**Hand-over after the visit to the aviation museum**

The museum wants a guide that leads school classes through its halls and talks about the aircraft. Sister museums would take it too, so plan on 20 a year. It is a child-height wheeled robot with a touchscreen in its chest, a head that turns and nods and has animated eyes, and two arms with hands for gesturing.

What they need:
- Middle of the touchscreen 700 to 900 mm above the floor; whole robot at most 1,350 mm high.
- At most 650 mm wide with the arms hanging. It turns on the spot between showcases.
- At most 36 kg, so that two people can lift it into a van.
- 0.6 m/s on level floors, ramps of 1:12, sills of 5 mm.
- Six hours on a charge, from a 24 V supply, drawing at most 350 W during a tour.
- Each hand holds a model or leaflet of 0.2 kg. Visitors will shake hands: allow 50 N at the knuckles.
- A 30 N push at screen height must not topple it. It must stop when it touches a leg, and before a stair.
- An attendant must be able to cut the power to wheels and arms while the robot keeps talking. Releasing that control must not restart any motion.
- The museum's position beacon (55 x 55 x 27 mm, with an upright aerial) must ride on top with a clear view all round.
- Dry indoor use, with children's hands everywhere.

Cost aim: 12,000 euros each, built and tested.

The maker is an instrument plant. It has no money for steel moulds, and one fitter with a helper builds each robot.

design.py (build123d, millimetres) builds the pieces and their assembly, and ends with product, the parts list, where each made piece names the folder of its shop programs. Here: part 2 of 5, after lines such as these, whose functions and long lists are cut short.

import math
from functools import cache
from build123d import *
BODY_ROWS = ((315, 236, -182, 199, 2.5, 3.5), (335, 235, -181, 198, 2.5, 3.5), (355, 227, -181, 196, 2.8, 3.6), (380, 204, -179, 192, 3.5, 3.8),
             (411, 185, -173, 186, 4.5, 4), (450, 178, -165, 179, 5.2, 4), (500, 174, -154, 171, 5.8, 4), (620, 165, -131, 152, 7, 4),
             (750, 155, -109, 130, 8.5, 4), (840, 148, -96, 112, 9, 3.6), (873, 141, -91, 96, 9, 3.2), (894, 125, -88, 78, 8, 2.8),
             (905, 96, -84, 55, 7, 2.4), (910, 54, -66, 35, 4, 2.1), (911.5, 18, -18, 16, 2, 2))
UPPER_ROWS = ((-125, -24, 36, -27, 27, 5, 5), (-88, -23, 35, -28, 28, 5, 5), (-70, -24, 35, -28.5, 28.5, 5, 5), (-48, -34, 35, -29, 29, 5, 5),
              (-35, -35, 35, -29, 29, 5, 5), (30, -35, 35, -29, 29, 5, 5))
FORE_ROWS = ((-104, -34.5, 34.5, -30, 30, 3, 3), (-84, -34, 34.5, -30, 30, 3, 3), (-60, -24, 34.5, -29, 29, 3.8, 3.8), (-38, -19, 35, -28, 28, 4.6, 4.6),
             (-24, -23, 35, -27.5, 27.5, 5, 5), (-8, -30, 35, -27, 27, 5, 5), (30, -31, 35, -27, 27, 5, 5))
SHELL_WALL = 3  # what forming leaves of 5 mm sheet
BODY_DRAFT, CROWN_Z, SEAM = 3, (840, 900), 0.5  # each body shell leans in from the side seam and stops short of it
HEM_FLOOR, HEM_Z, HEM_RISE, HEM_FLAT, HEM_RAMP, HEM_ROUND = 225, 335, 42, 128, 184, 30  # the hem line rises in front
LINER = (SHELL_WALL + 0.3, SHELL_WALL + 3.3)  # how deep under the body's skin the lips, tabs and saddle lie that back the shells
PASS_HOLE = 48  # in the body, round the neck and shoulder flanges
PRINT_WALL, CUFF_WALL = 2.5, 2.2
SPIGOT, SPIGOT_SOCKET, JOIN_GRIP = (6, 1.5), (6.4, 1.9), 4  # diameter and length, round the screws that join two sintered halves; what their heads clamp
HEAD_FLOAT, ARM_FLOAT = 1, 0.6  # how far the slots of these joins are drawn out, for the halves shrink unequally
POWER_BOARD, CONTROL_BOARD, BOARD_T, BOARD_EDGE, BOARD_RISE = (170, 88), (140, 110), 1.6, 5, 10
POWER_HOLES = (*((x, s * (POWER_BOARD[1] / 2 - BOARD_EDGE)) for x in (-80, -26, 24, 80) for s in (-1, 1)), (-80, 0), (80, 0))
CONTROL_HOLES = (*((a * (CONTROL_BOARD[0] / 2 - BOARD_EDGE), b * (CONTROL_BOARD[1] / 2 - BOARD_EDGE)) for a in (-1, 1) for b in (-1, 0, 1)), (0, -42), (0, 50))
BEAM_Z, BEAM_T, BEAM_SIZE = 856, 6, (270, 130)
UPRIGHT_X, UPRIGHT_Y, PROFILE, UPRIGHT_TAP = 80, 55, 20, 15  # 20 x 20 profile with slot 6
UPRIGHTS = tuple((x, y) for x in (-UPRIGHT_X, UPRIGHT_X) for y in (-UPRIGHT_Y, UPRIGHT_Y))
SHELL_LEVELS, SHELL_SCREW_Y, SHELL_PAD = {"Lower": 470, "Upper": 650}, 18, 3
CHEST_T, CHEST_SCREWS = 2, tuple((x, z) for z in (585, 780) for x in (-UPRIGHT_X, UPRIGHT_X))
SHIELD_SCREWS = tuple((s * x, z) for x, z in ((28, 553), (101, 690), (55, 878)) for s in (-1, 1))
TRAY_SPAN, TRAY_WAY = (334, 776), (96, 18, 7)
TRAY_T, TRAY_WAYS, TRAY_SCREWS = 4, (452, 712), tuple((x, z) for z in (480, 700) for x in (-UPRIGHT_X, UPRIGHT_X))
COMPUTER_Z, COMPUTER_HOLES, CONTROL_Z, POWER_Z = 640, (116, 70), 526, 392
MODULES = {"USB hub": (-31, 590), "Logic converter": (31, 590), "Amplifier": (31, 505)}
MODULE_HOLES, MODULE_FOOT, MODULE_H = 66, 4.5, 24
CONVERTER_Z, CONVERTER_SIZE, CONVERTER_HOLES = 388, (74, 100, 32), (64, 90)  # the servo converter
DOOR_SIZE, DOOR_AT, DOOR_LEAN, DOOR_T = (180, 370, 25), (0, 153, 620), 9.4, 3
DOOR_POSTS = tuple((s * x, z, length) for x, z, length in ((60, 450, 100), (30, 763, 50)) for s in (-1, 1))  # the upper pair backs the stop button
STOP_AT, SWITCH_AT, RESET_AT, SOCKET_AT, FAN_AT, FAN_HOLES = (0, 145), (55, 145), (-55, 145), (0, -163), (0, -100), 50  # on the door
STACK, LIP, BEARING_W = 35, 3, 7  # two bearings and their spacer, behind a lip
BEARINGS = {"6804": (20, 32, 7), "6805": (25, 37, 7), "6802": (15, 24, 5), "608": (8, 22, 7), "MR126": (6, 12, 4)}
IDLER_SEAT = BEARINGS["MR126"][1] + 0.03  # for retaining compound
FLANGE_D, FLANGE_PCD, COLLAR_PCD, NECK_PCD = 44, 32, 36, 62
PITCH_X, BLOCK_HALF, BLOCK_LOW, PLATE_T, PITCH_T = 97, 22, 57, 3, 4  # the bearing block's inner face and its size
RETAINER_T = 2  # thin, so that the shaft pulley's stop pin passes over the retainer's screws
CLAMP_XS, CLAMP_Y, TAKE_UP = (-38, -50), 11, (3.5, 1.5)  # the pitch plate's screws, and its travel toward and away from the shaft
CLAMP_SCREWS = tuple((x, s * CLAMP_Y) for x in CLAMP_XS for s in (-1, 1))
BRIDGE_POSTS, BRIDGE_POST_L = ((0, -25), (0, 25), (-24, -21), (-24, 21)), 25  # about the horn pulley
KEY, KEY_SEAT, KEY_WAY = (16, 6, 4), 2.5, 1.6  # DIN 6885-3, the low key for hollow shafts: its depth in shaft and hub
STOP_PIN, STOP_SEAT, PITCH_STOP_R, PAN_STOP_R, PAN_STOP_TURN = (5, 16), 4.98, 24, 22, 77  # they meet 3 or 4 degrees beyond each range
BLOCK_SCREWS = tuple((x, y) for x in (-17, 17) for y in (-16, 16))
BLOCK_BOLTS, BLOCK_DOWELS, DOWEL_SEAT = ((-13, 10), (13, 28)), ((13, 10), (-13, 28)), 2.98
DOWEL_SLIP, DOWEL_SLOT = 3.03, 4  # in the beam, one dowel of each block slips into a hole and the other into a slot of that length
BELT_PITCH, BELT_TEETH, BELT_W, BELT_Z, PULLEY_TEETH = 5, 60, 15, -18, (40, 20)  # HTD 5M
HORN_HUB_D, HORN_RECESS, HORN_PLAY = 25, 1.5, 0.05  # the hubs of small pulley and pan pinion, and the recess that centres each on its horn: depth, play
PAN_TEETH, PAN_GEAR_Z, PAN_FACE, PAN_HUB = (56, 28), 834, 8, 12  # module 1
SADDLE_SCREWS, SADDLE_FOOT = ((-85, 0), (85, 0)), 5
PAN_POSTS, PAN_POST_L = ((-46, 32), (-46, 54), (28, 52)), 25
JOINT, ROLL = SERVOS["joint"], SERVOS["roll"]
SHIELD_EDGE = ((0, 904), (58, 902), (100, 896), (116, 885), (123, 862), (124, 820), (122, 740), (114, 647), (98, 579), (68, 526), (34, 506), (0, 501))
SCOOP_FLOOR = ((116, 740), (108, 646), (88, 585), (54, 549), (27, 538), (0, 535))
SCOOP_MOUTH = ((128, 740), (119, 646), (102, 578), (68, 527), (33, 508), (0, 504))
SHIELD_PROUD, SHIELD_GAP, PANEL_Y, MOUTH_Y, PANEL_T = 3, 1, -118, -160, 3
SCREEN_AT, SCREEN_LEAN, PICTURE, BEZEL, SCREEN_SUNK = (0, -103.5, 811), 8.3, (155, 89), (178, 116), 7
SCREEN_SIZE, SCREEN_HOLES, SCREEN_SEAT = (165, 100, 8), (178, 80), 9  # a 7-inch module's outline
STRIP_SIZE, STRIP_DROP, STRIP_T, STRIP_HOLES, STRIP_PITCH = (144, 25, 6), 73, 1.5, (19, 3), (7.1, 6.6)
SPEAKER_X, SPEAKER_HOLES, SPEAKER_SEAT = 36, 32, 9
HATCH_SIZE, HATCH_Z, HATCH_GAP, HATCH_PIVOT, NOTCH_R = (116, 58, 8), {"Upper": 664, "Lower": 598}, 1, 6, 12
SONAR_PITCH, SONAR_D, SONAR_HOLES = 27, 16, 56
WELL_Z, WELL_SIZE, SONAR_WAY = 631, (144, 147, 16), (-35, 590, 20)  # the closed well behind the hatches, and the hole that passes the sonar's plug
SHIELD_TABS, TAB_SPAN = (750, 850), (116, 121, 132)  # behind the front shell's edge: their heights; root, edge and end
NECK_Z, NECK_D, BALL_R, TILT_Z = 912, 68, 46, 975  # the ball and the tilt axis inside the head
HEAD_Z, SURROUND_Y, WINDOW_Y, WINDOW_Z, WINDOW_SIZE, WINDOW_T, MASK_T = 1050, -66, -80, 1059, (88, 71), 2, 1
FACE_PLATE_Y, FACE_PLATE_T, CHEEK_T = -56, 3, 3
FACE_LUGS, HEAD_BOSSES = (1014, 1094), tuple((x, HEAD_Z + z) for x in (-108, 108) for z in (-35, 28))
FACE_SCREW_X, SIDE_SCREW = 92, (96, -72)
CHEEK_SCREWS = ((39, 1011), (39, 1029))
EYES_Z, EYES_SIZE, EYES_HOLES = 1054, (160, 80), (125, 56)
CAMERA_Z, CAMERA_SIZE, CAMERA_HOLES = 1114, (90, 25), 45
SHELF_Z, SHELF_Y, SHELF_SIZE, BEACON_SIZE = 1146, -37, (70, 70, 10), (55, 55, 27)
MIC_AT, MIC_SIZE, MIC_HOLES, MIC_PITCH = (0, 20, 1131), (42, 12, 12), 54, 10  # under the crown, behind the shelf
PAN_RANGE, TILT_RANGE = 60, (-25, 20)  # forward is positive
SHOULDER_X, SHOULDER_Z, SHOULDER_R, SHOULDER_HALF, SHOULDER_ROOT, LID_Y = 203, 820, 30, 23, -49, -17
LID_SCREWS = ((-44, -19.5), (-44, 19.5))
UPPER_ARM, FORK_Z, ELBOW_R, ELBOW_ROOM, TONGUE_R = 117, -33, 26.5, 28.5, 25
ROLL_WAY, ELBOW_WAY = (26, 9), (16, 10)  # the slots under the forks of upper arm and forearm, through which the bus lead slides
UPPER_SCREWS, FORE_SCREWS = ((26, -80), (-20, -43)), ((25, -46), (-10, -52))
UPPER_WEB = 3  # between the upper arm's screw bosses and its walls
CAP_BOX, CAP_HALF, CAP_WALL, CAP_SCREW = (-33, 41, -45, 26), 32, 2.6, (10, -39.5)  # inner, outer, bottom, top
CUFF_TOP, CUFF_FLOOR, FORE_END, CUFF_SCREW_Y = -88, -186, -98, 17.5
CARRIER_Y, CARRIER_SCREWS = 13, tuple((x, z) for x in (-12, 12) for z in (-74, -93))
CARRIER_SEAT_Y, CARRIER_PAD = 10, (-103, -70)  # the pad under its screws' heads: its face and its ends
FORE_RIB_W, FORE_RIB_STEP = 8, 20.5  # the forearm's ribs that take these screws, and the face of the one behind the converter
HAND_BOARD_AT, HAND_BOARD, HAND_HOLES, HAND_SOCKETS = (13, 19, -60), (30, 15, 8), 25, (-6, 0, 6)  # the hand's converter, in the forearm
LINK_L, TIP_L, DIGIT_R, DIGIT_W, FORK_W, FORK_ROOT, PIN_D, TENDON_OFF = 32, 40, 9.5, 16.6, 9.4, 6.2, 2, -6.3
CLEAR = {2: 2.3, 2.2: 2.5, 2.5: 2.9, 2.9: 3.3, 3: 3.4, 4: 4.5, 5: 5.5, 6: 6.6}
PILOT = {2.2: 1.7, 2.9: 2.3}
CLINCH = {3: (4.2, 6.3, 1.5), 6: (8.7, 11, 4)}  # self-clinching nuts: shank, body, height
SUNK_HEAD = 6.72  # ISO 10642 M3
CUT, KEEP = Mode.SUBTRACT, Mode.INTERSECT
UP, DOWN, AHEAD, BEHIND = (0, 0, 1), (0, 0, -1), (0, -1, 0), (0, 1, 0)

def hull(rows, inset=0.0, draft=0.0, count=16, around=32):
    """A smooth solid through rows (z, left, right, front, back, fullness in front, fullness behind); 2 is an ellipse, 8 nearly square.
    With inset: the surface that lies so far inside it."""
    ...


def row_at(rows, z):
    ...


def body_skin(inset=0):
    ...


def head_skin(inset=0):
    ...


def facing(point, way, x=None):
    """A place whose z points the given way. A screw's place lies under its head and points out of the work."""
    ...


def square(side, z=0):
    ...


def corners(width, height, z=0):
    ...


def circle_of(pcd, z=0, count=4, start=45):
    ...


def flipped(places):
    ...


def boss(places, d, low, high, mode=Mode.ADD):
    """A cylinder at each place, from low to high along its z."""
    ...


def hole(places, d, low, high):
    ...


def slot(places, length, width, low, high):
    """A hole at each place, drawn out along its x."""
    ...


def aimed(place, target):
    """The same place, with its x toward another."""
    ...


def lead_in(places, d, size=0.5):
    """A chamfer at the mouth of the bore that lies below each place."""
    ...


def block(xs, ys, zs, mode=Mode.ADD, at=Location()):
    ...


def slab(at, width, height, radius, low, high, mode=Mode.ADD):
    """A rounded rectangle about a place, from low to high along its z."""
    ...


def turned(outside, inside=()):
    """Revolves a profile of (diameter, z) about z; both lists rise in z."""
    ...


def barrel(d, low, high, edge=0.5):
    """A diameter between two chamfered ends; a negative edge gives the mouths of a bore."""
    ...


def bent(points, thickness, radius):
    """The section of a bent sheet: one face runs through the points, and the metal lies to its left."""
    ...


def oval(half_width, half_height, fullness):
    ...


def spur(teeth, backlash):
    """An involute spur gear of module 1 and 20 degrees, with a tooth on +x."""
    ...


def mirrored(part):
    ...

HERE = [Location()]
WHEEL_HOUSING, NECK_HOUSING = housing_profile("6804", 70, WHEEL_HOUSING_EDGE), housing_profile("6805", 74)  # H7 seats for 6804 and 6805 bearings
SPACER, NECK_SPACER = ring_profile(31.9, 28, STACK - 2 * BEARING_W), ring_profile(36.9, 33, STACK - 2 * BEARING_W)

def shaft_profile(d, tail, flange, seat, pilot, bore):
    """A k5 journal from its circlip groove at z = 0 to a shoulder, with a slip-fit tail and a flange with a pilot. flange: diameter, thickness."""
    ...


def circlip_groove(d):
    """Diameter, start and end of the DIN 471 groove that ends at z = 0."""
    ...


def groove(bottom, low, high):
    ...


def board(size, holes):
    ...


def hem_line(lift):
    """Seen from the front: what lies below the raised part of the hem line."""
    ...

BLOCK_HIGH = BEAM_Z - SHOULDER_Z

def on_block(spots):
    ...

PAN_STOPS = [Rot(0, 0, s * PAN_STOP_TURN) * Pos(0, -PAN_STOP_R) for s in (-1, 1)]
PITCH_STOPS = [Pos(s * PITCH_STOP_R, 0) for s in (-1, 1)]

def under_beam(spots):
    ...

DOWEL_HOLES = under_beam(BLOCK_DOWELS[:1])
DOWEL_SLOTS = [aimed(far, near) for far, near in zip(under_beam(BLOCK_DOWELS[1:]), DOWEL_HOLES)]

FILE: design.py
def make_shoulder_beam():
    """The shoulder bearing blocks and the pan servo hang under it; the neck housing stands on it."""
    with BuildPart() as beam:
        slab(Location(), *BEAM_SIZE, 35, 0, BEAM_T)
        hole(HERE, 35, 0, BEAM_T)
        hole([Pos(x, y) for x, y in UPRIGHTS] + under_beam(BLOCK_BOLTS), 6.2, 0, BEAM_T)
        hole(DOWEL_HOLES, DOWEL_SLIP, 0, BEAM_T)
        slot(DOWEL_SLOTS, DOWEL_SLOT, DOWEL_SLIP, 0, BEAM_T)
        hole(circle_of(NECK_PCD), 5, 0, BEAM_T)
        hole([Pos(x, y) for x, y in PAN_POSTS + SADDLE_SCREWS], 4, 0, BEAM_T)
        hole(PAN_STOPS, STOP_SEAT, 0, BEAM_T)
    return beam.part


def block_outline():
    with BuildSketch() as outline:
        with Locations(((BLOCK_HIGH - BLOCK_LOW) / 2, 0)):
            Rectangle(BLOCK_HIGH + BLOCK_LOW, 2 * BLOCK_HALF)
        fillet(outline.vertices().group_by(Axis.X)[0], 5)
    return outline.sketch


def make_bearing_block():
    """An H7 seat for two 6804 bearings, bolted and dowelled under the beam; the pitch plate is clamped to its foot."""
    seat = BEARINGS["6804"][1]
    with BuildPart() as housing:
        extrude(block_outline(), amount=STACK + LIP)
        hole(HERE, seat, 0, STACK)
        hole(HERE, seat - 4, STACK, STACK + LIP)
        lead_in(flipped(HERE), seat)
        hole([Pos(x, y) for x, y in BLOCK_SCREWS], 4, 0, 9)
        hole([Pos(x, y) for x, y in CLAMP_SCREWS], 5, 0, 12)
        hole(PITCH_STOPS, STOP_SEAT, 0, 9)
        hole(on_block(BLOCK_BOLTS), 5, -12, 0)
        hole(on_block(BLOCK_DOWELS), DOWEL_SEAT, -8.5, 0)
    return housing.part


PULLEY_R = [teeth * BELT_PITCH / 2 / math.pi for teeth in PULLEY_TEETH]
BELT_SPAN = 73
for _ in range(8):
    BELT_SLANT = math.asin((PULLEY_R[0] - PULLEY_R[1]) / BELT_SPAN)
    BELT_SPAN = (BELT_TEETH * BELT_PITCH - PULLEY_R[0] * (math.pi + 2 * BELT_SLANT) - PULLEY_R[1] * (math.pi - 2 * BELT_SLANT)) / 2 / math.cos(BELT_SLANT)
PITCH_SERVO = Pos(-BELT_SPAN, 0, JOINT["half"]) * Rot(180, 0, 0)


def case_screws(servo, z, rows=(0, 1)):
    return [Pos(servo["rows"][k], y * servo["across"], z) for k in rows for y in (-1, 1)]


def horn_screws(servo, over):
    return square(servo["square"], servo["face"] + over)


def make_bearing_retainer():
    """Holds the bearings in their block."""
    with BuildPart() as plate:
        slab(Location(), 2 * BLOCK_HALF + 1, 2 * BLOCK_HALF, 5, 0, RETAINER_T)
        hole(HERE, 29, 0, RETAINER_T)
        hole(PITCH_STOPS, STOP_PIN[0] + 1, 0, RETAINER_T)
        hole([Pos(x, y) for x, y in BLOCK_SCREWS], CLEAR[4], 0, RETAINER_T)
    return plate.part


SERVO_AXIS = Pos(-BELT_SPAN, 0)
BRIDGE_FEET = [SERVO_AXIS * Pos(x, y) for x, y in BRIDGE_POSTS]
BRIDGE_Z = -PITCH_T - BRIDGE_POST_L


def make_pitch_plate():
    """Carries the pitch servo and its bridge. A spring balance in the eye draws the belt to 160 N; the clamp screws are reached between its two spans."""
    half = [(CLAMP_XS[0] + 7.5, 19), (-BELT_SPAN + 5, 31), (-BELT_SPAN - 29, 27), (-BELT_SPAN - 50, 7)]
    with BuildPart() as plate:
        with BuildSketch() as outline:
            Polygon(*half, *[(x, -y) for x, y in half[::-1]], align=None)
            fillet(outline.vertices(), 4)
            with Locations(*[((sum(CLAMP_XS) - TAKE_UP[0] + TAKE_UP[1]) / 2, s * CLAMP_Y) for s in (-1, 1)]):
                SlotCenterToCenter(CLAMP_XS[0] - CLAMP_XS[1] + sum(TAKE_UP), CLEAR[5], mode=CUT)
        extrude(amount=PITCH_T)
        hole([SERVO_AXIS], HORN_HUB_D + 1.5, 0, PITCH_T)
        hole([SERVO_AXIS * p for p in case_screws(JOINT, 0)], CLEAR[2.5], 0, PITCH_T)
        hole(BRIDGE_FEET, 4, 0, PITCH_T)
        hole([SERVO_AXIS * Pos(-42, 0)], 7, 0, PITCH_T)  # the eye
    return plate.part


def make_pulley_bridge():
    """Stands over the horn pulley and holds the stub on which it runs, so that the belt does not pull on the servo."""
    with BuildPart() as bridge:
        with BuildSketch() as outline:
            Polygon((8, -31), (8, 31), (-30, 26), (-30, -26), align=None)
            fillet(outline.vertices(), 5)
        extrude(amount=PLATE_T)
        hole([Pos(x, y) for x, y in BRIDGE_POSTS], CLEAR[4], 0, PLATE_T)
        hole(HERE, CLEAR[5], 0, PLATE_T)
    return bridge.part


STUB_BEARING_Z, STUB_FLOAT = BELT_Z - BEARINGS["608"][2] / 2, 1  # the bearing floats clear of the shoulder, for the servo locates the pulley
STUB_SHOULDER, STUB_TAP = STUB_BEARING_Z - STUB_FLOAT - BRIDGE_Z, 8
STUB_L = STUB_SHOULDER + STUB_FLOAT + BEARINGS["608"][2]
PULLEY_STUB = [(11, 0), (12, 0.5), (12, STUB_SHOULDER), (7.98, STUB_SHOULDER), (7.98, STUB_L - 0.5), (6.98, STUB_L)]


def make_pulley_stub():
    """Slides into the 608 bearing in the middle of the horn pulley."""
    with BuildPart() as stub:
        turned(PULLEY_STUB)
        hole(HERE, 5, 0, STUB_TAP)
    return stub.part


SHOULDER_SEAT = SHOULDER_X + SHOULDER_ROOT - PITCH_X
PULLEY_HUB_Z = BELT_Z - 13.5
SHOULDER_SHAFT = shaft_profile(20, 5.5 - PULLEY_HUB_Z, (FLANGE_D, 6), SHOULDER_SEAT, 17.9, 12)


def key_place(d, z):
    """The floor of the keyseat on the +x side of a shaft."""
    return facing((d / 2 - KEY_SEAT, 0, z), (1, 0, 0), UP)


def key_outline(at=Location()):
    with BuildSketch(Plane(at)) as outline:
        SlotOverall(*KEY[:2])
    return outline.sketch


def keyway(d, low, high):
    block((0, d / 2 + KEY_WAY), (-KEY[1] / 2, KEY[1] / 2), (low, high), CUT)


PULLEY_KEY = key_place(20, BELT_Z)


def make_shoulder_shaft():
    """Hollow, for the arm's cable. The key drives it; the hub screw only keeps the pulley from sliding."""
    with BuildPart() as shaft:
        turned(*SHOULDER_SHAFT)
        groove(*circlip_groove(20))
        extrude(key_outline(PULLEY_KEY), amount=KEY[2], mode=CUT)
        hole(circle_of(FLANGE_PCD, SHOULDER_SEAT), 3, -6, 0)
        hole([facing((0, 0, PULLEY_HUB_Z), (-1, 0, 0))], 4, 0, 11)
    return shaft.part


def make_neck_housing():
    with BuildPart() as housing:
        turned(*NECK_HOUSING)
        hole(circle_of(NECK_PCD), CLEAR[5], 0, 6)
    return housing.part


def make_neck_spacer():
    with BuildPart() as spacer:
        turned(*NECK_SPACER)
    return spacer.part


BEAM_TOP = BEAM_Z + BEAM_T
NECK_POST = shaft_profile(25, BEAM_TOP - PAN_GEAR_Z, (FLANGE_D, 6), NECK_Z - BEAM_TOP, 21.9, 16)
PAN_HUB_Z, PAN_HUB_D, PAN_BACKLASH = PAN_FACE + PAN_HUB / 2, 37, 0.08
PAN_GEAR = ([(PAN_TEETH[0] + 2, 0), (PAN_TEETH[0] + 2, PAN_FACE), (PAN_HUB_D, PAN_FACE), (PAN_HUB_D, PAN_FACE + PAN_HUB)], barrel(25, 0, PAN_FACE + PAN_HUB, -0.5))
PINION_SEAT, PINION_BORE = -3, 6  # the face that lies on the horn, and the hole in its middle
PINION_END, RECESS_D = PINION_SEAT - HORN_RECESS, JOINT["horn"] + HORN_PLAY
PAN_PINION = ([(HORN_HUB_D, PINION_END), (HORN_HUB_D, 0), (PAN_TEETH[1] + 2, 0), (PAN_TEETH[1] + 2, PAN_FACE - 2)],
              [(RECESS_D + 0.6, PINION_END), (RECESS_D, PINION_END + 0.3), (RECESS_D, PINION_SEAT), (PINION_BORE, PINION_SEAT), (PINION_BORE, 0)])
GEAR_KEY, GEAR_STOP = key_place(25, PAN_GEAR_Z + 10.5 - BEAM_TOP), Pos(0, -PAN_STOP_R)


def make_neck_post():
    """Hollow, for the head's cables, and keyed like the shoulder shafts."""
    with BuildPart() as shaft:
        turned(*NECK_POST)
        groove(*circlip_groove(25))
        hole(circle_of(COLLAR_PCD, NECK_Z - BEAM_TOP), 3, -6, 0)
        extrude(key_outline(GEAR_KEY), amount=KEY[2], mode=CUT)
        hole([facing((0, 0, PAN_GEAR_Z + PAN_HUB_Z - BEAM_TOP), BEHIND)], 4, 0, 14)
    return shaft.part


def make_pan_gear():
    with BuildPart() as gear:
        extrude(spur(PAN_TEETH[0], PAN_BACKLASH), amount=PAN_FACE)
        boss(HERE, PAN_HUB_D, PAN_FACE, PAN_FACE + PAN_HUB)
        hole(HERE, 25, 0, PAN_FACE + PAN_HUB)
        lead_in([Pos(0, 0, PAN_FACE + PAN_HUB), Rot(180, 0, 0)], 25)
        keyway(25, 0, PAN_FACE + PAN_HUB)
        hole([facing((0, 0, PAN_HUB_Z), BEHIND)], CLEAR[4], 0, PAN_HUB_D)
        hole([GEAR_STOP], STOP_SEAT, 0, PAN_FACE)
    return gear.part


def make_pan_pinion():
    with BuildPart() as pinion:
        extrude(spur(PAN_TEETH[1], PAN_BACKLASH), amount=PAN_FACE - 2)
        turned(PAN_PINION[0][:2], PAN_PINION[1])
        hole(HERE, PINION_BORE, 0, PAN_FACE)
        hole(square(JOINT["square"]), CLEAR[2.5], PINION_SEAT, PAN_FACE)
    return pinion.part


PAN_Y, PAN_PLATE_Z = sum(PAN_TEETH) / 2, BEAM_Z - PAN_POST_L - PLATE_T


def make_pan_plate():
    with BuildPart() as plate:
        slab(Pos(-9, PAN_Y + 1), 90, 38, 6, 0, PLATE_T)
        hole([Pos(0, PAN_Y)], HORN_HUB_D + 1.5, 0, PLATE_T)
        hole([Pos(0, PAN_Y) * p for p in case_screws(JOINT, 0)], 3.1, 0, PLATE_T)
        hole([Pos(x, y) for x, y in PAN_POSTS], CLEAR[4], 0, PLATE_T)
    return plate.part


def body_half_width(z):
    return row_at(BODY_ROWS, z)[2]


@cache
def shell_seat(level):
    """On the left side seam, the body's outer face at a bracket: z points out, y runs aft."""
    z = SHELL_LEVELS[level]
    lean = (body_half_width(z - 10) - body_half_width(z + 10)) / 20
    drop = SHELL_SCREW_Y * math.tan(math.radians(BODY_DRAFT))
    return facing((body_half_width(z) - drop, 0, z), (1, 0, lean), (lean, 0, -1))


def shell_screws(end):
    return [Rot(0, 0, 90 - 90 * s) * shell_seat(level) * Pos(0, s * end * SHELL_SCREW_Y, -0.2) for level in SHELL_LEVELS for s in (1, -1)]


BRACKET_SUNK = SHELL_WALL + SHELL_PAD - 0.5


def shell_bracket(level):
    """Reaches from a pair of uprights to the side seam, where both body shells screw to it."""
    z, inner, seat = SHELL_LEVELS[level], UPRIGHT_X + PROFILE / 2, shell_seat(level)
    low, high = ((seat * Pos(x, 0, -BRACKET_SUNK)).position for x in (9, -15))
    with BuildPart() as bracket:
        extrude(Plane.XZ * bent([(low.X, low.Z), (high.X, high.Z), (inner, high.Z), (inner, z - 9)], 2, 2), amount=UPRIGHT_Y + 9, both=True)
        with BuildSketch(Plane.XY.offset(z)):
            half = [(inner - 1, UPRIGHT_Y + 9), (inner + 10, UPRIGHT_Y + 9), (high.X - 10, 28), (high.X + 10, 28)]
            Polygon(*[(x, -y) for x, y in half], *half[::-1], align=None)
        extrude(amount=30, both=True, mode=KEEP)
        hole([facing((inner, y, z), (1, 0, 0)) for y in (-UPRIGHT_Y, UPRIGHT_Y)], CLEAR[4], 0, 2)
        hole([seat * Pos(0, y, -BRACKET_SUNK) for y in (-SHELL_SCREW_Y, SHELL_SCREW_Y)], CLINCH[3][0], -3, 1)
    return bracket.part


def make_lower_bracket():
    return shell_bracket("Lower")


def make_upper_bracket():
    return shell_bracket("Upper")


FRAME_FACE = UPRIGHT_Y + PROFILE / 2
CHEST = Plane.XZ.offset(FRAME_FACE).location
TRAY = facing((0, FRAME_FACE, 0), BEHIND, (-1, 0, 0))


def make_chest_plate():
    """Screwed to the front uprights; it carries the shield and closes the well behind the hatches."""
    half = [(45, 541), (92, 572), (112, 680), (112, 700), (92, 790), (66, 888)]
    with BuildPart() as plate:
        with BuildSketch() as outline:
            Polygon(*half, *[(-x, z) for x, z in half[::-1]], align=None)
            fillet(outline.vertices(), 8)
            with Locations((0, 783)):
                RectangleRounded(124, 144, 15, mode=CUT)
        extrude(amount=CHEST_T)
        hole([Pos(*SONAR_WAY[:2])], SONAR_WAY[2], 0, CHEST_T)
        hole([Pos(x, z) for x, z in CHEST_SCREWS], CLEAR[4], 0, CHEST_T)
        hole([Pos(x, z) for x, z in SHIELD_SCREWS], CLEAR[2.9], 0, CHEST_T)
    return plate.part


POWER = Pos(0, POWER_Z) * Rot(0, 0, 180)  # on the tray, with its fuses toward the door
POWER_POSTS = [POWER * Pos(x, y) for x, y in POWER_HOLES]
CONTROL_POSTS = [Pos(x, CONTROL_Z + y) for x, y in CONTROL_HOLES]
COMPUTER_FEET = [Pos(0, COMPUTER_Z) * p for p in corners(*COMPUTER_HOLES)]
MODULE_FEET = [Pos(x, z + end * MODULE_HOLES / 2) for x, z in MODULES.values() for end in (-1, 1)] + [Pos(0, CONVERTER_Z) * p for p in corners(*CONVERTER_HOLES)]


def make_tray():
    """Screwed to the rear uprights: computer and both boards behind it, converters, hub and amplifier in front."""
    with BuildPart() as tray:
        slab(Pos(0, sum(TRAY_SPAN) / 2), 2 * UPRIGHT_X + PROFILE, TRAY_SPAN[1] - TRAY_SPAN[0], 8, 0, TRAY_T)
        for z in TRAY_WAYS:
            slab(Pos(0, z), *TRAY_WAY, 0, TRAY_T, CUT)  # cable ways
        hole([Pos(x, z) for x, z in TRAY_SCREWS], CLEAR[4], 0, TRAY_T)
        hole([Pos(x, z) for x, z, _ in DOOR_POSTS], 4, 0, TRAY_T)
        hole(POWER_POSTS + CONTROL_POSTS + COMPUTER_FEET + MODULE_FEET, 3, 0, TRAY_T)
    return tray.part


def make_control_board():
    """Microcontroller, servo bus driver, the fuses of the four servo branches, and the plugs of the drives and sensors."""
    return board(CONTROL_BOARD, CONTROL_HOLES)


# ================================================================ body shells, shield and door

def u_curve(half, top=None):
    """A curve that is the same to left and right, from its right half (x, z). With top it is open upward, and closed by a straight line."""
    if top:
        points = [Vector(x, z) for x, z in (*half, *[(-x, z) for x, z in half[-2::-1]])]
        return Wire([Edge.make_spline(points, parameters=list(range(len(points)))), Edge.make_line(points[-1], points[0])])
    return Wire([Edge.make_spline([Vector(s * x, z) for x, z in half[::s]], tangents=[(s, 0), (-s, 0)], scale=False) for s in (1, -1)])


def shield_opening():
    edge = u_curve(SHIELD_EDGE).edges().sort_by(Axis.X)[-1]
    grown = [edge @ (k / 40) + Vector(0, 0, 1).cross(edge % (k / 40)) * SHIELD_GAP for k in range(41)]
    return Plane.XZ * Face(u_curve([(p.X, p.Y) for p in grown]))


def door_opening():
    with BuildSketch(Plane.XZ) as opening:
        with Locations((0, DOOR_AT[2])):
            RectangleRounded(DOOR_SIZE[0] + 2, DOOR_SIZE[1] * math.cos(math.radians(DOOR_LEAN)) + 3, DOOR_SIZE[2] + 1)
    return opening.sketch


BODY_PASSES = [facing((0, 0, NECK_Z), UP)] + [facing((s * (SHOULDER_X + SHOULDER_ROOT + 2), 0, SHOULDER_Z), (s, 0, 0)) for s in (1, -1)]


def body_shell(end, openings):
    countersink = Solid.make_loft([Wire.make_circle(SUNK_HEAD / 2 + z, Plane.XY.offset(z)) for z in (-2, -0.5, 1.5)])
    with BuildPart() as shell:
        add(body_skin())
        add(body_skin(SHELL_WALL), mode=CUT)
        block((-300, 300), (end * SEAM, end * 300), (HEM_Z + SEAM, 1000), KEEP)
        for opening in openings:
            extrude(opening, amount=300, dir=(0, end, 0), mode=CUT)
        hole(BODY_PASSES, PASS_HOLE, -16, 0)
        with Locations(*[place * Rot(0, 0, 90) for place in shell_screws(end)]):
            add(countersink, mode=CUT)
            Cylinder(CLEAR[3] / 2, 12, mode=CUT)
    return shell.part


def make_front_shell():
    return body_shell(-1, [shield_opening(), hem_line(SEAM)])


def make_back_shell():
    return body_shell(1, [door_opening()])


def make_shell_saddle():
    """Stands on the beam under the crown's seam: both shells lie on it, so that a hand on the shoulder does not press them onto the neck"""
    feet = [Pos(x, y, BEAM_TOP) for x, y in SADDLE_SCREWS]
    with BuildPart() as saddle:
        block((-128, 128), (-16, 16), (BEAM_TOP + 12, NECK_Z))
        boss(HERE, NECK_D, BEAM_TOP + 12, NECK_Z)
        add(body_skin(LINER[1]), mode=CUT)
        for s in (-1, 1):
            block((s * 42, s * 98), (-2, 2), (BEAM_TOP, NECK_Z))
            block((s * 98, s * 128), (-2, 2), (BEAM_TOP + 12, NECK_Z))
        boss(feet, 14, 0, NECK_Z - BEAM_TOP)
        add(body_skin(LINER[0]), mode=KEEP)
        hole(HERE, PASS_HOLE + 4, BEAM_TOP, NECK_Z)
        hole(feet, CLEAR[4], 0, SADDLE_FOOT)
        hole(feet, 8.5, SADDLE_FOOT, 60)
    return saddle.part


SHIELD = Pos(0, PANEL_Y, 700) * Rot(35, 0, 0)  # its own axes are those of the printer, across whose chamber it lies
SCREEN = Pos(*SCREEN_AT) * Rot(90 - SCREEN_LEAN, 0, 0)
STRIP = SCREEN * Pos(0, -STRIP_DROP, -STRIP_T - 0.3)
SPEAKERS = [SCREEN * Pos(x, -STRIP_DROP, -SPEAKER_SEAT) * Rot(0, 180, 0) for x in (-SPEAKER_X, SPEAKER_X)]
HATCHES = {name: Plane.XZ.offset(-PANEL_Y).location * Pos(0, z) for name, z in HATCH_Z.items()}
HATCH_AXIS = facing((HATCH_PIVOT - HATCH_SIZE[0] / 2, 0, -HATCH_PIVOT), BEHIND)
HATCH_CATCH = Pos(HATCH_SIZE[0] / 2 - 7, 19, -PANEL_T - 2)
HATCH_LUGS = [HATCH_Z["Lower"] + (k - 0.5) * (HATCH_Z["Upper"] - HATCH_Z["Lower"]) for k in range(3)]
HINGE_LINE = Pos(HATCH_PIVOT - HATCH_SIZE[0] / 2, PANEL_Y + HATCH_PIVOT, 0)


def scoop(grow):
    """The hollow in the shield's lower half: an upright floor, and a wall that fans out to the rim."""
    wider = lambda half: [(x + grow * x / half[0][0], z - grow * (1 - (x / half[0][0]) ** 2)) for x, z in half]
    return Solid.make_loft([Plane.XZ.offset(-y) * u_curve(wider(half), True) for half, y in ((SCOOP_FLOOR, PANEL_Y + grow), (SCOOP_MOUTH, MOUTH_Y + grow))], ruled=True)


def shield_tabs():
    """On the left: from the shield's back they reach behind the front shell's narrow side."""
    root, edge, end = TAB_SPAN
    with BuildPart() as laps:
        for z in SHIELD_TABS:
            block((root, end), (-150, -FRAME_FACE), (z - 15, z + 15))
        add(body_skin(LINER[0]), mode=KEEP)
    with BuildPart() as tabs:
        for z in SHIELD_TABS:
            block((root, edge), (-150, -FRAME_FACE), (z - 15, z + 15))
        add(body_skin(-1), mode=KEEP)
        add(laps.part)
        add(body_skin(LINER[1]), mode=CUT)
    return tabs.part


def make_shield():
    """The dark panel in the chest: it follows the body above, and is scooped out below round two hatches."""
    with BuildPart() as envelope:
        extrude(Plane.XZ.offset(FRAME_FACE + CHEST_T) * Face(u_curve(SHIELD_EDGE)), amount=120, dir=AHEAD)
        add(body_skin(-SHIELD_PROUD), mode=KEEP)
    with BuildPart() as room:
        add(body_skin(0.5))
        block((-150, 150), (-200, -FRAME_FACE), (480, 930), KEEP)
        add(scoop(PANEL_T), mode=CUT)
        slab(SCREEN, SCREEN_HOLES[0] + 12, BEZEL[1] + 6, 6, -SCREEN_SEAT, 5, CUT)
        slab(SCREEN * Pos(0, -STRIP_DROP), STRIP_SIZE[0] + 8, 44, 4, -SPEAKER_SEAT, 5, CUT)
        hole([SCREEN * p for p in corners(*SCREEN_HOLES)], 9, -SCREEN_SEAT - SCREEN_SIZE[2], 0)
        hole([CHEST * Pos(x, z) for x, z in SHIELD_SCREWS], 10, 0, 100)
        with BuildSketch(Plane(CHEST * Pos(0, WELL_Z, CHEST_T + 0.5))):  # keeps hands from the drives
            RectangleRounded(*WELL_SIZE)
            RectangleRounded(WELL_SIZE[0] - 2 * PRINT_WALL, WELL_SIZE[1] - 2 * PRINT_WALL, WELL_SIZE[2] - PRINT_WALL, mode=CUT)
        extrude(amount=100, mode=CUT)
    with BuildPart() as shield:
        add(envelope.part)
        add(room.part, mode=CUT)
        add(scoop(0), mode=CUT)
        tabs = shield_tabs()
        add([tabs, tabs.mirror(Plane.YZ)])
        with BuildSketch(Plane(SCREEN * Pos(0, 0, -SCREEN_SUNK))):
            RectangleRounded(*PICTURE, 1)
        with BuildSketch(Plane(SCREEN * Pos(0, 0, 2))):
            RectangleRounded(BEZEL[0] + 5, BEZEL[1] + 5, 4)
        loft(mode=CUT)
        slab(SCREEN, *PICTURE, 1, -SCREEN_SEAT - 1, -SCREEN_SUNK, CUT)
        hole([SCREEN * p for p in corners(*SCREEN_HOLES)], PILOT[2.9], -SCREEN_SEAT - SCREEN_SIZE[2], -7)
        slab(STRIP, STRIP_SIZE[0] + 0.6, STRIP_SIZE[1] + 0.6, STRIP_SIZE[2], 0, 6, CUT)
        slab(STRIP, STRIP_SIZE[0] - 10, STRIP_SIZE[1] - 6, 3, -10, 0, CUT)
        hole([s * p for s in SPEAKERS for p in square(SPEAKER_HOLES)], PILOT[2.9], -7.8, 0)
        hole([CHEST * Pos(x, z) for x, z in SHIELD_SCREWS], PILOT[2.9], 0, 14)
        for at in HATCHES.values():
            slab(at, HATCH_SIZE[0] + 2 * HATCH_GAP, HATCH_SIZE[1] + 2 * HATCH_GAP, HATCH_SIZE[2] + HATCH_GAP, -PANEL_T - 1, 1, CUT)
            hole([at * HATCH_AXIS], 17.6, -HATCH_SIZE[1] / 2 - 0.5, HATCH_SIZE[1] / 2 + 0.5)  # room for the hatch's heel
            notch = [at * Pos(HATCH_SIZE[0] / 2 + HATCH_GAP, 0)]
            boss(notch, 2 * NOTCH_R + 3, -12, -1)
            block((-NOTCH_R - 2, 0), (-NOTCH_R - 2, NOTCH_R + 2), (-PANEL_T - 0.6, 1), CUT, notch[0])
            hole(notch, 2 * NOTCH_R, -10, 1)
            block((-5, 16), (-4, 5), (-5, 0), at=at * HATCH_CATCH)
            block((9, 16), (-4, 5), (0, 2.5), at=at * HATCH_CATCH)
            hole([at * HATCH_CATCH], 6.3, -3, 0)
        for z in HATCH_LUGS:
            block((-4, 4), (-HATCH_PIVOT + 2, 4), (z - 2.9, z + 2.9), at=HINGE_LINE)
        hole([HINGE_LINE], PIN_D, HATCH_LUGS[0] - 3, HATCH_LUGS[2] + 3)
        hole([HINGE_LINE], 4, HATCH_LUGS[0] - 9, HATCH_LUGS[0] - 3)
    with BuildPart() as slanted:
        add(SHIELD.inverse() * shield.part)
    return slanted.part


def make_speaker_strip():
    with BuildPart() as strip:
        with BuildSketch():
            RectangleRounded(*STRIP_SIZE)
            with GridLocations(*STRIP_PITCH, *STRIP_HOLES):
                Circle(1.6, mode=CUT)
        extrude(amount=STRIP_T)
    return strip.part


def hatch():
    """Hinged at its left edge and held shut by a magnet."""
    with BuildPart() as door:
        slab(Location(), *HATCH_SIZE, -PANEL_T, 0)
        chamfer(door.edges().group_by(Axis.Z)[-1], 0.6)
        boss([HATCH_AXIS], 6.4, 0.3 - HATCH_SIZE[1] / 2, HATCH_SIZE[1] / 2 - 0.3)
        block((-2, 3), (3 - HATCH_SIZE[1] / 2, HATCH_SIZE[1] / 2 - 3), (0, HATCH_PIVOT - 1), at=Pos(HATCH_AXIS.position))
        hole([HATCH_AXIS], PIN_D + 0.4, -HATCH_SIZE[1], HATCH_SIZE[1])
        boss([HATCH_CATCH], 9, 0, 2)
        hole([HATCH_CATCH], 6.3, 0, 3)
    return door.part


def make_upper_hatch():
    return hatch()


SONAR_SEAT = -11


def make_lower_hatch():
    """Carries the ultrasonic pair."""
    with BuildPart() as door:
        add(hatch())
        hole([Pos(x * SONAR_PITCH / 2, 0) for x in (-1, 1)], SONAR_D + 0.6, -PANEL_T, 0)
        boss([Pos(x * SONAR_HOLES / 2, 0) for x in (-1, 1)], 6, SONAR_SEAT, -PANEL_T)
        hole([Pos(x * SONAR_HOLES / 2, 0) for x in (-1, 1)], PILOT[2.2], SONAR_SEAT, 0.8 - PANEL_T)
    return door.part


DOOR = Pos(*DOOR_AT) * Rot(DOOR_LEAN, 0, 0) * facing((0, 0, 0), BEHIND, (-1, 0, 0))
DOOR_SEATS = [TRAY * Pos(x, z, TRAY_T + length) for x, z, length in DOOR_POSTS]
FAN = Pos(*FAN_AT, -DOOR_T - 7) * Rot(0, 180, 0)


def make_rear_door():
    """Carries the stop button, its reset key, the main switch, charging socket and fan"""
    seats = [DOOR.inverse() * p for p in DOOR_SEATS]
    with BuildPart() as door:
        slab(Location(), *DOOR_SIZE, -DOOR_T, 0)
        with BuildSketch(Plane.XY.offset(-DOOR_T)):  # a rib all round keeps it flat
            RectangleRounded(DOOR_SIZE[0] - 5, DOOR_SIZE[1] - 5, DOOR_SIZE[2] - 2.5)
            RectangleRounded(DOOR_SIZE[0] - 11, DOOR_SIZE[1] - 11, DOOR_SIZE[2] - 5.5, mode=CUT)
        extrude(amount=-10)
        boss(seats, 14, 0, 25)
        boss([FAN * p for p in square(FAN_HOLES)], 8, -8, 0)
        block((-100, 100), (-200, 200), (0, 30), CUT)
        hole(seats, 8.5, 4, 30)
        hole(seats, CLEAR[4], 0, 4)
        hole([FAN * p for p in square(FAN_HOLES)], PILOT[2.9], -8.5, 0)
        for at, d in ((STOP_AT, 22.3), (SWITCH_AT, 23), (RESET_AT, 16.2), (SOCKET_AT, 16.2)):
            hole([Pos(*at)], d, -DOOR_T, 0)
        with BuildSketch():
            with Locations(FAN_AT):
                with GridLocations(0, 8, 1, 5):
                    SlotOverall(54, 4.5)
            with Locations((0, 35)):
                with GridLocations(0, 8, 1, 7):
                    SlotOverall(100, 4.5)
        extrude(amount=-DOOR_T, mode=CUT)
    return door.part


# ================================================================ neck and head, about the tilt axis

TILT_SERVO = facing((0, 0, 0), (1, 0, 0), UP)
COLLAR_FLOOR = NECK_Z - TILT_Z

def make_neck_collar():
    """Turns with the neck post and holds the tilt servo; its ball closes the opening under the head."""
    with BuildPart() as room:
        Sphere(BALL_R - PRINT_WALL)
        boss(HERE, NECK_D - 2 * PRINT_WALL, COLLAR_FLOOR + 4, 0)
        for s in (-1, 1):
            block((s * JOINT["half"], s * (JOINT["half"] + 3)), (-15, 15), (COLLAR_FLOOR, -22), CUT)
    with BuildPart() as collar:
        boss(HERE, NECK_D, COLLAR_FLOOR, -20)
        fillet(collar.edges().sort_by(Axis.Z)[0], 1.5)
        Sphere(BALL_R)
        add(room.part, mode=CUT)
        block((-50, 50), (-50, 50), (2, 50), CUT)
        block((-50, 50), (-13, 13), (-13, 3), CUT)  # for the horn's screws
        hole(HERE, 22.3, COLLAR_FLOOR, COLLAR_FLOOR + 4)
        hole(circle_of(COLLAR_PCD, COLLAR_FLOOR), CLEAR[3], 0, 4)
        hole([TILT_SERVO * p for p in case_screws(JOINT, 0, [1])], CLEAR[2.5], -JOINT["half"] - 3, JOINT["half"] + 3)
        hole([TILT_SERVO * Rot(turn, 0, 0) * p for turn in (0, 180) for p in case_screws(JOINT, 0, [1])], 5.2, JOINT["half"] + 3, 50)
    return collar.part


def cheek():
    """One side of the tilt yoke, with a flange for the face plate."""
    inner, front = JOINT["face"], FACE_PLATE_Y + FACE_PLATE_T
    low, top = CHEEK_SCREWS[0][1] - 9 - TILT_Z, CHEEK_SCREWS[1][1] + 9 - TILT_Z
    with BuildPart() as plate:
        extrude(bent([(inner, 14), (inner, front), (48, front)], CHEEK_T, CHEEK_T), amount=70, both=True)
        with BuildSketch(Plane.YZ):
            Circle(14)
            Polygon((-14, 0), (14, 0), (14, top - 14), (0, top), (front - 1, top), (front - 1, low), (-24, low), (-14, low - 10), align=None)
        extrude(amount=60, mode=KEEP)
        hole([facing((x, front, z - TILT_Z), BEHIND) for x, z in CHEEK_SCREWS], CLEAR[3], 0, CHEEK_T)
    return plate.part


def make_horn_cheek():
    with BuildPart() as plate:
        add(cheek())
        hole([TILT_SERVO * p for p in horn_screws(JOINT, 0)], 3.1, 0, CHEEK_T)
    return plate.part


def make_idler_cheek():
    with BuildPart() as plate:
        add(mirrored(cheek()))
        hole([TILT_SERVO], IDLER_SEAT, -30, 0)
    return plate.part


FACE_PLATE = Plane.XZ.offset(-FACE_PLATE_Y - FACE_PLATE_T).location * Pos(0, -TILT_Z)
FACE_SCREWS = [Pos(s * FACE_SCREW_X, z) for s in (-1, 1) for z in FACE_LUGS]
EYES_SCREWS = [Pos(0, EYES_Z) * p for p in corners(*EYES_HOLES)]
CAMERA_SCREWS = [Pos(s * CAMERA_HOLES / 2, CAMERA_Z) for s in (-1, 1)]


def make_face_plate():
    """The head's frame: eyes and camera in front, yoke behind."""
    half = [(60, 1001), (98, 1007), (98, 1101), (45, 1124)]
    with BuildPart() as plate:
        with BuildSketch() as outline:
            Polygon(*half, *[(-x, z) for x, z in half[::-1]], align=None)
            fillet(outline.vertices(), 4)
            with Locations((0, 1072)):
                RectangleRounded(84, 48, 8, mode=CUT)
        extrude(amount=FACE_PLATE_T)
        hole(FACE_SCREWS + EYES_SCREWS + CAMERA_SCREWS, CLEAR[3], 0, FACE_PLATE_T)
        hole([Pos(s * x, z) for s in (-1, 1) for x, z in CHEEK_SCREWS], 3, 0, FACE_PLATE_T)
        slab(Pos(0, CAMERA_Z), 16, 9, 3, 0, FACE_PLATE_T, CUT)  # for the camera's plug
    return plate.part


def floating(joins, travel, d, low, high):
    """The first join is round and locates; the others are slots that point at it."""
    hole(joins[:1], d, low, high)
    slot([aimed(place, joins[0]) for place in joins[1:]], d + travel, d, low, high)


def spigots(joins, travel):
    boss(joins, SPIGOT[0], -SPIGOT[1], 0)
    floating(joins, travel, CLEAR[2.9], -SPIGOT[1], JOIN_GRIP)


def sockets(joins, travel):
    floating(joins, travel, SPIGOT_SOCKET[0], -SPIGOT_SOCKET[1], 0)
    hole(joins, PILOT[2.9], -12, 0)


HEAD_JOINS = [facing((x, 0, z - TILT_Z), BEHIND) for x, z in HEAD_BOSSES]
SIDE_SCREWS = [facing((s * SIDE_SCREW[0], SIDE_SCREW[1], z - TILT_Z + way * 2), (s, 0, 0)) for s in (-1, 1) for z, way in zip(FACE_LUGS, (1, -1))]
SHELF = Pos(0, SHELF_Y, SHELF_Z - TILT_Z)
SHELF_SCREWS = [Pos(x, 6) for x in (-16, 16)]
SHELF_LEAD = Pos(20, 30)
TAB_X = (82, 89)
MIC = Pos(0, 0, -TILT_Z) * facing(MIC_AT, AHEAD, (1, 0, 0))
MIC_EARS = [Pos(s * MIC_HOLES / 2, 0) for s in (-1, 1)]
MIC_PORTS = [facing(((k - 1.5) * MIC_PITCH, MIC_SIZE[1] / 2, 7), BEHIND) for k in range(4)]


def lead_notch(at, low, high):
    """The beacon's lead is laid into this from behind, with its plugs on"""
    slab(at * SHELF_LEAD * Pos(0, 7.5), 5, 20, 2.4, low, high, CUT)


@cache
def head_shell():
    """The white skull, whole: bosses for its halves, lugs for the face, pads for the shelf and the microphones, and the neck's opening."""
    with BuildPart() as room:
        add(head_skin(PRINT_WALL))
        hole(HEAD_JOINS, 10, -14, 70)
        for x, z in HEAD_BOSSES:
            block((x, x * 1.2), (-14, 14), (z - TILT_Z - 1.5, z - TILT_Z + 1.5), CUT)
        for s in (-1, 1):
            for z in FACE_LUGS:
                block((s * (TAB_X[0] + 0.5), s * 125), (SURROUND_Y - 1, FACE_PLATE_Y), (z - TILT_Z - 7, z - TILT_Z + 7), CUT)
        hole([SHELF * p for p in SHELF_SCREWS], 9, -13, 0)
        block((-31, 31), (MIC_SIZE[1] / 2, 25), (-10, MIC_SIZE[2]), CUT, MIC)
        for ear in MIC_EARS:
            block((-4, 4), (-MIC_SIZE[1] / 2, 10), (-10, 0), CUT, MIC * ear)
    with BuildPart() as skull:
        add(head_skin())
        slab(SHELF * Pos(0, 5), 54, 58, 6, -6, 0)
        add(room.part, mode=CUT)
        Sphere(BALL_R + 1.5, mode=CUT)
        hole([Rot(-turn, 0, 0) for turn in (TILT_RANGE[0] - 3, TILT_RANGE[1] + 3)], NECK_D + 3, -70, 0)
        with BuildSketch(Plane.YZ):
            Polygon((0, 0), *[(80 * math.sin(math.radians(-turn)), -80 * math.cos(math.radians(turn))) for turn in (TILT_RANGE[1] + 3, TILT_RANGE[0] - 3)], align=None)
        extrude(amount=NECK_D / 2 + 1.6, both=True, mode=CUT)
    return skull.part


def make_head_front():
    with BuildPart() as shell:
        add(head_shell())
        block((-150, 150), (SURROUND_Y, 0), (-60, 200), KEEP)
        for place in SIDE_SCREWS:
            x, y, z = place.position
            block([math.copysign(v + 0.5, x) for v in TAB_X], (y - 4.5, SURROUND_Y + 1), (z - 4.5, z + 4.5))
        hole(SIDE_SCREWS, PILOT[2.9], -15, 0)
        hole([FACE_PLATE * p for p in FACE_SCREWS], PILOT[2.9], 0, 11)
        sockets(HEAD_JOINS, HEAD_FLOAT)
        hole([SHELF * p for p in SHELF_SCREWS], PILOT[2.9], -11, 0)
        lead_notch(SHELF, -10, 1)
    return shell.part


def make_head_back():
    with BuildPart() as shell:
        add(head_shell())
        block((-150, 150), (0, 150), (-60, 200), KEEP)
        spigots(HEAD_JOINS, HEAD_FLOAT)
        hole(HEAD_JOINS, 7, JOIN_GRIP, 90)
        hole([MIC * p for p in MIC_PORTS], 2, 0, 15)  # sound ports
        hole([MIC * p for p in MIC_EARS], PILOT[2.2], -8, 0)
    return shell.part


WINDOW = Plane.XZ.offset(-WINDOW_Y).location * Pos(0, WINDOW_Z - TILT_Z)
WINDOW_LAP, WINDOW_FULL = 5, 3.3
BEVEL_LAND = 1.2  # the bevel ends on this land, not in a knife edge


def make_face_surround():
    """The dark ring round the face; the window is bonded behind its bevel."""
    wide, high = WINDOW_SIZE
    with BuildPart() as pocket:
        extrude(WINDOW * oval(wide + WINDOW_LAP + 0.5, high + WINDOW_LAP + 0.5, WINDOW_FULL), amount=20, dir=BEHIND)
        for place in SIDE_SCREWS:
            block((-4.5, 4.5), (-4.5, 4.5), (TAB_X[1] + 0.5 - SIDE_SCREW[0], 5), CUT, place)
    with BuildPart() as surround:
        add(head_skin())
        block((-150, 150), (-150, SURROUND_Y), (-60, 200), KEEP)
        add(pocket.part, mode=CUT)
        for place in SIDE_SCREWS:
            x, y, z = place.position
            block((0, math.copysign(TAB_X[1] + 0.5, x)), (y - 5, SURROUND_Y), (z - 5, z + 5), CUT)
        land = [WINDOW * Pos(0, 0, z) * oval(wide, high, WINDOW_FULL) for z in (0, BEVEL_LAND)]
        loft([*land, WINDOW * Pos(0, -1.5, 9) * oval(wide + 8, high + 6.5, WINDOW_FULL)], ruled=True, mode=CUT)
        hole(SIDE_SCREWS, CLEAR[2.9], -8, 0)
        hole(SIDE_SCREWS, 6.2, 0, 25)
    return surround.part


def window_outline():
    with BuildSketch() as outline:
        add(oval(WINDOW_SIZE[0] + 2.5, WINDOW_SIZE[1] + WINDOW_LAP, WINDOW_FULL))
        with Locations((0, CAMERA_Z - WINDOW_Z)):
            SlotOverall(CAMERA_SIZE[0] + 1, CAMERA_SIZE[1] + 1, mode=CUT)
    return outline.sketch


def make_face_window():
    """One unbroken visor before the eye display; only the camera stands in it."""
    with BuildPart() as window:
        extrude(window_outline(), amount=WINDOW_T)
    return window.part


def make_face_mask():
    """Black sheet on the visor's back, which hides the inside of the head round the display"""
    with BuildPart() as mask:
        extrude(window_outline(), amount=MASK_T)
        slab(Pos(0, EYES_Z - WINDOW_Z), EYES_SIZE[0] + 1, EYES_SIZE[1] + 1, 1.5, 0, MASK_T, CUT)
    return mask.part


def make_beacon_shelf():
    with BuildPart() as shelf:
        slab(Location(), *SHELF_SIZE[:2], 3, 0, SHELF_SIZE[2])
        fillet(shelf.edges().group_by(Axis.Z)[-1], 1.5)
        hole(SHELF_SCREWS, CLEAR[2.9], 0, 4)
        hole(SHELF_SCREWS, 6.2, 4, SHELF_SIZE[2])
        lead_notch(Location(), 0, SHELF_SIZE[2])
    return shelf.part


# ================================================================ arms, each piece about its own joint, hanging along -z

ROLL_SERVO = facing((0, 0, 0), AHEAD, (1, 0, 0))
ELBOW_SERVO = facing((0, 0, -UPPER_ARM), AHEAD, DOWN)
SHOULDER_FLANGE = facing((SHOULDER_ROOT, 0, 0), (1, 0, 0), UP)


def frontal(spots, y=0, way=AHEAD):
    return [facing((x, y, z), way) for x, z in spots]


@cache
def shoulder_box():
    """The white block on the shoulder shaft, whole: it houses the roll servo."""
    def outline(inset, root):
        with BuildSketch(Plane.XZ) as side:
            Circle(SHOULDER_R - inset)
            with Locations((root / 2, 0)):
                Rectangle(-root, 2 * (SHOULDER_R - inset))
        return side.sketch

    with BuildPart() as room:
        extrude(outline(3, SHOULDER_ROOT + 4), amount=ROLL["half"], both=True)
        fillet(room.edges().filter_by(lambda e: abs(e.center().Y) > 1 and e.center().X > SHOULDER_ROOT + 5), 2.5)
        hole(frontal(LID_SCREWS), 8, -30, 30)
        for s in (-1, 1):  # ribs that take the servo's torque off its screws
            block((-ROLL["tail"], -26), (LID_Y, SHOULDER_HALF), (s * (ROLL["width"] / 2 + 0.2), s * SHOULDER_R), CUT)
    with BuildPart() as box:
        extrude(outline(0, SHOULDER_ROOT), amount=SHOULDER_HALF, both=True)
        fillet(box.edges().filter_by(lambda e: abs(e.center().Y) > 1 and e.center().X > SHOULDER_ROOT + 1), 5.5)
        add(room.part, mode=CUT)
    return box.part


@cache
def make_left_shoulder():
    with BuildPart() as shoulder:
        add(shoulder_box())
        split(bisect_by=Plane.XZ.offset(-LID_Y), keep=Keep.BOTTOM)
        hole([SHOULDER_FLANGE], 18.3, 0, 4)
        hole([SHOULDER_FLANGE * p for p in circle_of(FLANGE_PCD)], CLEAR[3], 0, 4)
        hole([SHOULDER_FLANGE * p for p in circle_of(FLANGE_PCD)], 6.2, 4, 90)  # the driver's way, under the cap
        hole([ROLL_SERVO], 8.6, -30, 0)
        hole([ROLL_SERVO * p for p in case_screws(ROLL, 0, [1])], CLEAR[3], -30, 0)
        hole(frontal(LID_SCREWS), PILOT[2.9], 4, 30)
        with BuildSketch(Plane.XZ):
            Polygon((-10, -20), (-10, -40), (40, -40), (40, -5), (20, -5), align=None)  # the cable's slot
        extrude(amount=3, both=True, mode=CUT)
    return shoulder.part


@cache
def make_left_shoulder_lid():
    with BuildPart() as lid:
        add(shoulder_box())
        split(bisect_by=Plane.XZ.offset(-LID_Y), keep=Keep.TOP)
        hole([ROLL_SERVO], ROLL["horn"] + 1, 0, 30)
        hole(frontal(LID_SCREWS), CLEAR[2.9], 0, 30)
        hole(frontal(LID_SCREWS), 6, 20, 30)
    return lid.part


@cache
def make_shoulder_cap():
    """Wraps the upper arm's fork from outside."""
    inner, outer, low, top = CAP_BOX
    with BuildPart() as cap:
        with BuildSketch(Plane.XY.offset(low)):
            with Locations((outer - 60, 0)):
                RectangleRounded(120, 2 * CAP_HALF, 17)
                RectangleRounded(120 - 2 * CAP_WALL, 2 * (CAP_HALF - CAP_WALL), 17 - CAP_WALL, mode=CUT)
        extrude(amount=top - low)
        with BuildSketch(Plane.XZ) as side:
            Polygon((inner, low), (outer + 1, low), (outer + 1, top), (inner, top), align=None)
            fillet(side.vertices().sort_by_distance((inner, top, 0))[0], 26)
            fillet(side.vertices().sort_by_distance((inner, low, 0))[0], 10)
            fillet(side.vertices().sort_by_distance((outer + 1, top, 0))[0], 9)
        extrude(amount=40, both=True, mode=KEEP)
        hole(CAP_SCREWS, CLEAR[2.2], -5, 0)
        hole(CAP_SCREWS, 4.8, 0, 5)
    return cap.part


CAP_SCREWS = [facing((CAP_BOX[1] - 1.2, y * CAP_SCREW[0], CAP_SCREW[1]), (1, 0, 0)) for y in (-1, 1)]


@cache
def upper_arm():
    """Whole: a fork over the shoulder above, and below a tongue round the elbow servo."""
    def tongue(inset):
        with BuildSketch(Plane.XZ * Pos(0, -UPPER_ARM)) as side:
            Circle(TONGUE_R - inset)
            Polygon((inset - 17.5, 0), (30 - inset, inset), (30 - inset, 38), (inset - 17.5, 38), align=None)
        return side.sketch

    with BuildPart() as room:
        add(hull(UPPER_ROWS, PRINT_WALL))
        block((-50, 50), (-40, 40), (ELBOW_ROOM + PRINT_WALL - UPPER_ARM, FORK_Z - PRINT_WALL), KEEP)
        extrude(tongue(PRINT_WALL), amount=JOINT["half"], both=True)
        hole(frontal(UPPER_SCREWS), 9, -40, 40)
        (low_x, low_z), (high_x, high_z) = UPPER_SCREWS  # webs tie both bosses into their corners, for they carry the shear between the halves
        block((low_x, 40), (-40, 40), (ELBOW_ROOM - UPPER_ARM, low_z + UPPER_WEB / 2), CUT)
        block((high_x - UPPER_WEB / 2, high_x + UPPER_WEB / 2), (-40, 40), (high_z, FORK_Z), CUT)
        block((-40, high_x), (-40, 40), (high_z - UPPER_WEB / 2, high_z + UPPER_WEB / 2), CUT)
        block((-15, 15), (JOINT["half"], 40), (-90, -80), CUT)
        block((27, 40), (-16, 16), (CAP_SCREW[1] - 5, FORK_Z), CUT)
    with BuildPart() as arm:
        add(hull(UPPER_ROWS))
        with BuildSketch(Plane.XZ):
            Circle(27)
            Polygon((-27, 0), (-36, FORK_Z - 3), (-45, FORK_Z - 3), (-45, 28 - UPPER_ARM), (0, 28 - UPPER_ARM), (0, -UPPER_ARM), (45, -UPPER_ARM),
                    (45, FORK_Z - 3), (36, FORK_Z - 3), (27, 0), align=None)
            with Locations((0, -UPPER_ARM)):
                Circle(ELBOW_ROOM, mode=CUT)
        extrude(amount=40, both=True, mode=KEEP)
        block((-50, 50), (-ROLL["face"], ROLL["face"]), (FORK_Z, 40), CUT)
        extrude(tongue(0), amount=JOINT["face"] - 0.7, both=True)
        block((30, CAP_BOX[1] - CAP_WALL), (-14, 14), (CAP_SCREW[1] - 4, CAP_SCREW[1] + 4))
        add(room.part, mode=CUT)
        hole(CAP_SCREWS, PILOT[2.2], -11.5, 0)
        slot(HERE, *ROLL_WAY, FORK_Z - 4, FORK_Z)
        with BuildSketch(Plane.XZ * Pos(0, -UPPER_ARM)):
            Polygon((8, -18), (8, -30), (-30, -30), (-30, 10), (-18, 10), align=None)  # the cable's slot
        extrude(amount=3, both=True, mode=CUT)
    return arm.part


def half_of(whole, end, screws, screwed_from):
    """A clamshell half. The screwed half has spigots that locate in the other."""
    joins = frontal(screws, way=(0, screwed_from, 0))
    with BuildPart() as half:
        add(whole)
        block((-60, 60), (0, end * 60), (-200, 60), KEEP)
        if end == screwed_from:
            spigots(joins, ARM_FLOAT)
            hole(joins, 6.2, JOIN_GRIP, 40)
        else:
            sockets(joins, ARM_FLOAT)
    return half.part


def horn_seat(at, servo, over, head):
    hole([at * p for p in horn_screws(servo, 0)], CLEAR[servo["screw"]], 0, over)
    hole([at * p for p in horn_screws(servo, over)], head, 0, 10)


def idler_seat(at, servo):
    seat = at * Pos(0, 0, -servo["face"])
    hole([seat], IDLER_SEAT, -4, 0)
    hole([seat], 10, -10 if servo is ROLL else -4.8, 0)
    lead_in([seat], IDLER_SEAT, 0.3)


@cache
def make_left_upper_front():
    with BuildPart() as half:
        add(half_of(upper_arm(), -1, UPPER_SCREWS, -1))
        horn_seat(ROLL_SERVO, ROLL, 3, 6.3)
        hole([ELBOW_SERVO], JOINT["horn"] + 1, 0, 21)
    return half.part


@cache
def make_left_upper_back():
    with BuildPart() as half:
        add(half_of(upper_arm(), 1, UPPER_SCREWS, -1))
        idler_seat(ROLL_SERVO, ROLL)
        hole([ELBOW_SERVO], 8.6, -21, 0)
        hole([ELBOW_SERVO * p for p in case_screws(JOINT, 0, [1])], CLEAR[2.5], -20, 0)
        hole([ELBOW_SERVO * p for p in case_screws(JOINT, 0, [1])], 5.2, -40, -20)
    return half.part


HAND_CONVERTER = facing(HAND_BOARD_AT, AHEAD, (1, 0, 0))
HAND_EARS = [Pos(s * HAND_HOLES / 2, 0) for s in (-1, 1)]


@cache
def forearm():
    """Whole: two discs that fork over the elbow servo, and a scoop inside that clears the upper arm."""
    with BuildPart() as room:
        add(hull(FORE_ROWS, PRINT_WALL))
        block((-50, 50), (-40, 40), (-120, -ELBOW_ROOM - PRINT_WALL), KEEP)
        hole(frontal(FORE_SCREWS), 9, -40, 40)
        for x, _ in CARRIER_SCREWS[::2]:  # a rib takes each pair of the carrier's screws and runs up to the fork
            rib = (x - FORE_RIB_W / 2, x + FORE_RIB_W / 2)
            block(rib, (FORE_RIB_STEP, 40), (FORE_END, 0), CUT)
            block(rib, (CARRIER_Y + 3, 40), (FORE_END, CARRIER_PAD[1] if x > 0 else 0), CUT)
        hole([HAND_CONVERTER * p for p in HAND_EARS], 5.5, -20, 0)
    with BuildPart() as arm:
        add(hull(FORE_ROWS))
        with BuildSketch(Plane.XZ):
            Circle(ELBOW_R)
            Polygon((-45, FORE_END), (45, FORE_END), (45, 2), (20, -16), (-16, -19), (-45, -54), align=None)
        extrude(amount=40, both=True, mode=KEEP)
        hole([ROLL_SERVO], 2 * ELBOW_ROOM, -JOINT["face"], JOINT["face"])
        add(room.part, mode=CUT)
        slot(HERE, *ELBOW_WAY, -ELBOW_ROOM - 5, -20)
    return arm.part


@cache
def make_left_forearm_front():
    with BuildPart() as half:
        add(half_of(forearm(), -1, FORE_SCREWS, 1))
        horn_seat(ROLL_SERVO, JOINT, 3.5, 5)
    return half.part


@cache
def make_left_forearm_back():
    with BuildPart() as half:
        add(half_of(forearm(), 1, FORE_SCREWS, 1))
        idler_seat(ROLL_SERVO, JOINT)
        hole(frontal(CARRIER_SCREWS, way=BEHIND), PILOT[2.9], CARRIER_Y, CARRIER_Y + 14)
        hole([HAND_CONVERTER * p for p in HAND_EARS], PILOT[2.2], -5.6, 0)
    return half.part
